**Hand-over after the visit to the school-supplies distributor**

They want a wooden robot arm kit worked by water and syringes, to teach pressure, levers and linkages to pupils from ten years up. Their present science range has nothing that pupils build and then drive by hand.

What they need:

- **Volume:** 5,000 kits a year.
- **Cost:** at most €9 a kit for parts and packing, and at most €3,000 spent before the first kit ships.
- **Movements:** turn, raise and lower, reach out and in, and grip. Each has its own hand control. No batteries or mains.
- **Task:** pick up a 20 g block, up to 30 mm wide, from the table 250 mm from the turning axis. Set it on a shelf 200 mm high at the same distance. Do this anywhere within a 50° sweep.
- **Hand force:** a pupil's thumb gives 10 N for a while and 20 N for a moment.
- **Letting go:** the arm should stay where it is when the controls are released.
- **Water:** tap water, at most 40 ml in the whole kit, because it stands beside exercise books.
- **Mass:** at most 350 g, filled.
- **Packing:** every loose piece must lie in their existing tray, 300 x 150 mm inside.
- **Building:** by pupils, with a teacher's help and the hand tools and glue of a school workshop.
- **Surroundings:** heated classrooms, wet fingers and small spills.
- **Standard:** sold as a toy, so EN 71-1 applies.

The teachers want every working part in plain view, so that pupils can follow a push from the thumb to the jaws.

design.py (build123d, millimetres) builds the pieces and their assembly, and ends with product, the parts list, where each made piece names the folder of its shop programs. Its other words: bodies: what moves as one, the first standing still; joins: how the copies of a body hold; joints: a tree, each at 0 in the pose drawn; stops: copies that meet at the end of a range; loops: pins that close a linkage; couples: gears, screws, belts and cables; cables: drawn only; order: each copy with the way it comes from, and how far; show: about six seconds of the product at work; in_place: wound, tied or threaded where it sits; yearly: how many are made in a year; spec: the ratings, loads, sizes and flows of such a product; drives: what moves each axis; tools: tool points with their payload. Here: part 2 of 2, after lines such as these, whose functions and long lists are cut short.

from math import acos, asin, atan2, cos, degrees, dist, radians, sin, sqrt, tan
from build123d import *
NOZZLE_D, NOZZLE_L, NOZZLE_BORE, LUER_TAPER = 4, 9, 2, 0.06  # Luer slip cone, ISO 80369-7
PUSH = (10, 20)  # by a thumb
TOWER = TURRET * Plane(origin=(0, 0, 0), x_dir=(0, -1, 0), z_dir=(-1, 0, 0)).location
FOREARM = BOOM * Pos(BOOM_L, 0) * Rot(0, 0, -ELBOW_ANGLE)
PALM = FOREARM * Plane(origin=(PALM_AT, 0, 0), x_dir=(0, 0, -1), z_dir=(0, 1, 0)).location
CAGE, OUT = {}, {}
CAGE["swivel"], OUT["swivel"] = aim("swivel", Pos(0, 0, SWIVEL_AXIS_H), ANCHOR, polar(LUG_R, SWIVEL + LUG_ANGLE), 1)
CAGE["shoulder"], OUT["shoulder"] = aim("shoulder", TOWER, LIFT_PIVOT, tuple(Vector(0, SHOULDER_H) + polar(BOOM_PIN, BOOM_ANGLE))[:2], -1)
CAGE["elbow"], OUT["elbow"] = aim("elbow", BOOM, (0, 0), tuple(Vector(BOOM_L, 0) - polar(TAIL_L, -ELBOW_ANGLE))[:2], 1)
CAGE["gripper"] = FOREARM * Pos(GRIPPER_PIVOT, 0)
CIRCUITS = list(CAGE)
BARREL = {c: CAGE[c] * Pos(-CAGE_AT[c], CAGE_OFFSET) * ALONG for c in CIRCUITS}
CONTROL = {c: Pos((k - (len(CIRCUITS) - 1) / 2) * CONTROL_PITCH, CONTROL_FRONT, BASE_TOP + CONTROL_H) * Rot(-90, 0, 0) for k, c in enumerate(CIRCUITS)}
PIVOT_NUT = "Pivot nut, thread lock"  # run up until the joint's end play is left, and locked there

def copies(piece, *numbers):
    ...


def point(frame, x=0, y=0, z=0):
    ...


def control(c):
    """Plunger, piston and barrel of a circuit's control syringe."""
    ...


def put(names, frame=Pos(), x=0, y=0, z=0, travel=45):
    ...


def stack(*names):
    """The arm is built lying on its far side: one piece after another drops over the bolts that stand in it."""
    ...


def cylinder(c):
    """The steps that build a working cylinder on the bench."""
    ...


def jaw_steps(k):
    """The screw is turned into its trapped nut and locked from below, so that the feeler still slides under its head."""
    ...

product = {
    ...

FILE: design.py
    "order": [
        {"put": ["Base-1"]},
        put(copies("Foot", 1, 2, 3, 4), z=-1),
        {"group": "box", "steps": [{"put": ["Box wall-1"]}, put(copies("Box end", 1, 2), y=1), put("Box wall-2", y=1)]},
        put("Hose clamp-1", z=1),
        put("@box", z=1),
        *[put(control(c), y=1, travel=80) for c in CIRCUITS],
        {"put": copies("Hot-melt flange bead", 1, 2, 3, 4), "in_place": "poured"},
        put("Nut ring-1", z=1), put("Nut-1", z=1), put(["Pivot screw-1", "Anchor screw-1"], z=-1), put("Thin nut-1", z=1),
        put("Thrust ring-1", z=1), put("Thrust ring-2", z=1),
        {"group": "yoke", "steps": [
            {"put": ["Yoke plate-1"]}, put(copies("Link screw", 1, 2), PALM, z=1), put(copies("Nut", 7, 8), PALM, z=-1),
            put(copies("Link", 1, 2), PALM, z=-1), put("Yoke plate-2", PALM, z=-1)]},
        *[{"group": f"{c} cylinder", "steps": cylinder(c)} for c in CIRCUITS],
        # A spanner holds Nut-9 against the upper eye plate, from the fork's open end; the two nuts clamp that plate alone
        {"group": "turntable", "steps": [
            {"put": ["Turntable-1"]}, put("@swivel cylinder", CAGE["swivel"], x=-1), put("Nut-9", CAGE["swivel"], x=1),
            put("Pivot screw-2", z=-1), put("Nut-10", z=1)]},
        put("@turntable", z=1), put(copies(PIVOT_NUT, 1, 2), z=1),
        {"group": "hand", "steps": [{"put": ["Palm-1"]}, *jaw_steps(1), *jaw_steps(2)]},
        {"group": "far forearm rail", "steps": [
            {"put": ["Forearm rail-1"]}, put("Cross bolt-5", TOWER, z=1), *stack("Thin nut-3", "Washer-7", "@gripper cylinder"),
            put("Nut-2", FOREARM, y=-1), put("Cross bolt-6", TOWER, z=1)]},
        {"group": "arm", "steps": [
            {"put": ["Boom rail-1"]}, put(copies("Cross bolt", 2, 3, 4), TOWER, z=1), *stack("Thin nut-2", *copies("Washer", 1, 3, 5), "Cheek-1"),
            put("Cross bolt-1", TOWER, z=1),
            *stack("@far forearm rail", "@shoulder cylinder", "@elbow cylinder", *copies("Washer", 8, 6, 4, 2), "Cheek-2", "Forearm rail-2", "Boom rail-2"),
            *stack(copies(PIVOT_NUT, 3, 4, 5, 6)), put("@hand", FOREARM, x=1)]},
        put("@arm", z=1),
        # The circuits are filled now, with the jaws over the table's edge and the links still free of them, so that every working
        # plunger goes right home. Each control and its hose are bled and drawn to FILL; the working nozzle is topped up, and takes
        # the hose. Cables have no step of their own
        put(copies("Link screw", 3, 4), PALM, z=1), put(copies(PIVOT_NUT, 7, 8), PALM, z=-1),
    ],
    "show": [
        {"move": {"gripper": 6}, "seconds": 0.6},
        {"move": {"gripper": -2}, "seconds": 0.7},
        {"move": {"shoulder": 18, "elbow": 30}, "seconds": 1.3},
        {"move": {"swivel": -42}, "seconds": 1.4},
        {"move": {"shoulder": -12, "elbow": 26}, "seconds": 1},
        {"move": {"gripper": 6}, "seconds": 0.6},
        {"move": {"swivel": 0, "shoulder": 0, "elbow": 0, "gripper": 0}, "seconds": 1.4},
    ],
    "spec": {
        "grams": 220,
        "use": "toy",
        "loads": [{"on": "Palm-1", "newtons": 0.5, "way": [0, 0, -1]}, {"on": control("gripper")[0], "newtons": PUSH[1], "way": [0, -1, 0]}],  # the four controls are alike; this one stands furthest out
        "flows": [{"of": "water", "bar": 1.6, "in": point(CONTROL[c], z=1 - NOZZLE_L), "out": point(BARREL[c], z=1 - NOZZLE_L), "bore": NOZZLE_BORE} for c in CIRCUITS],
    },
}
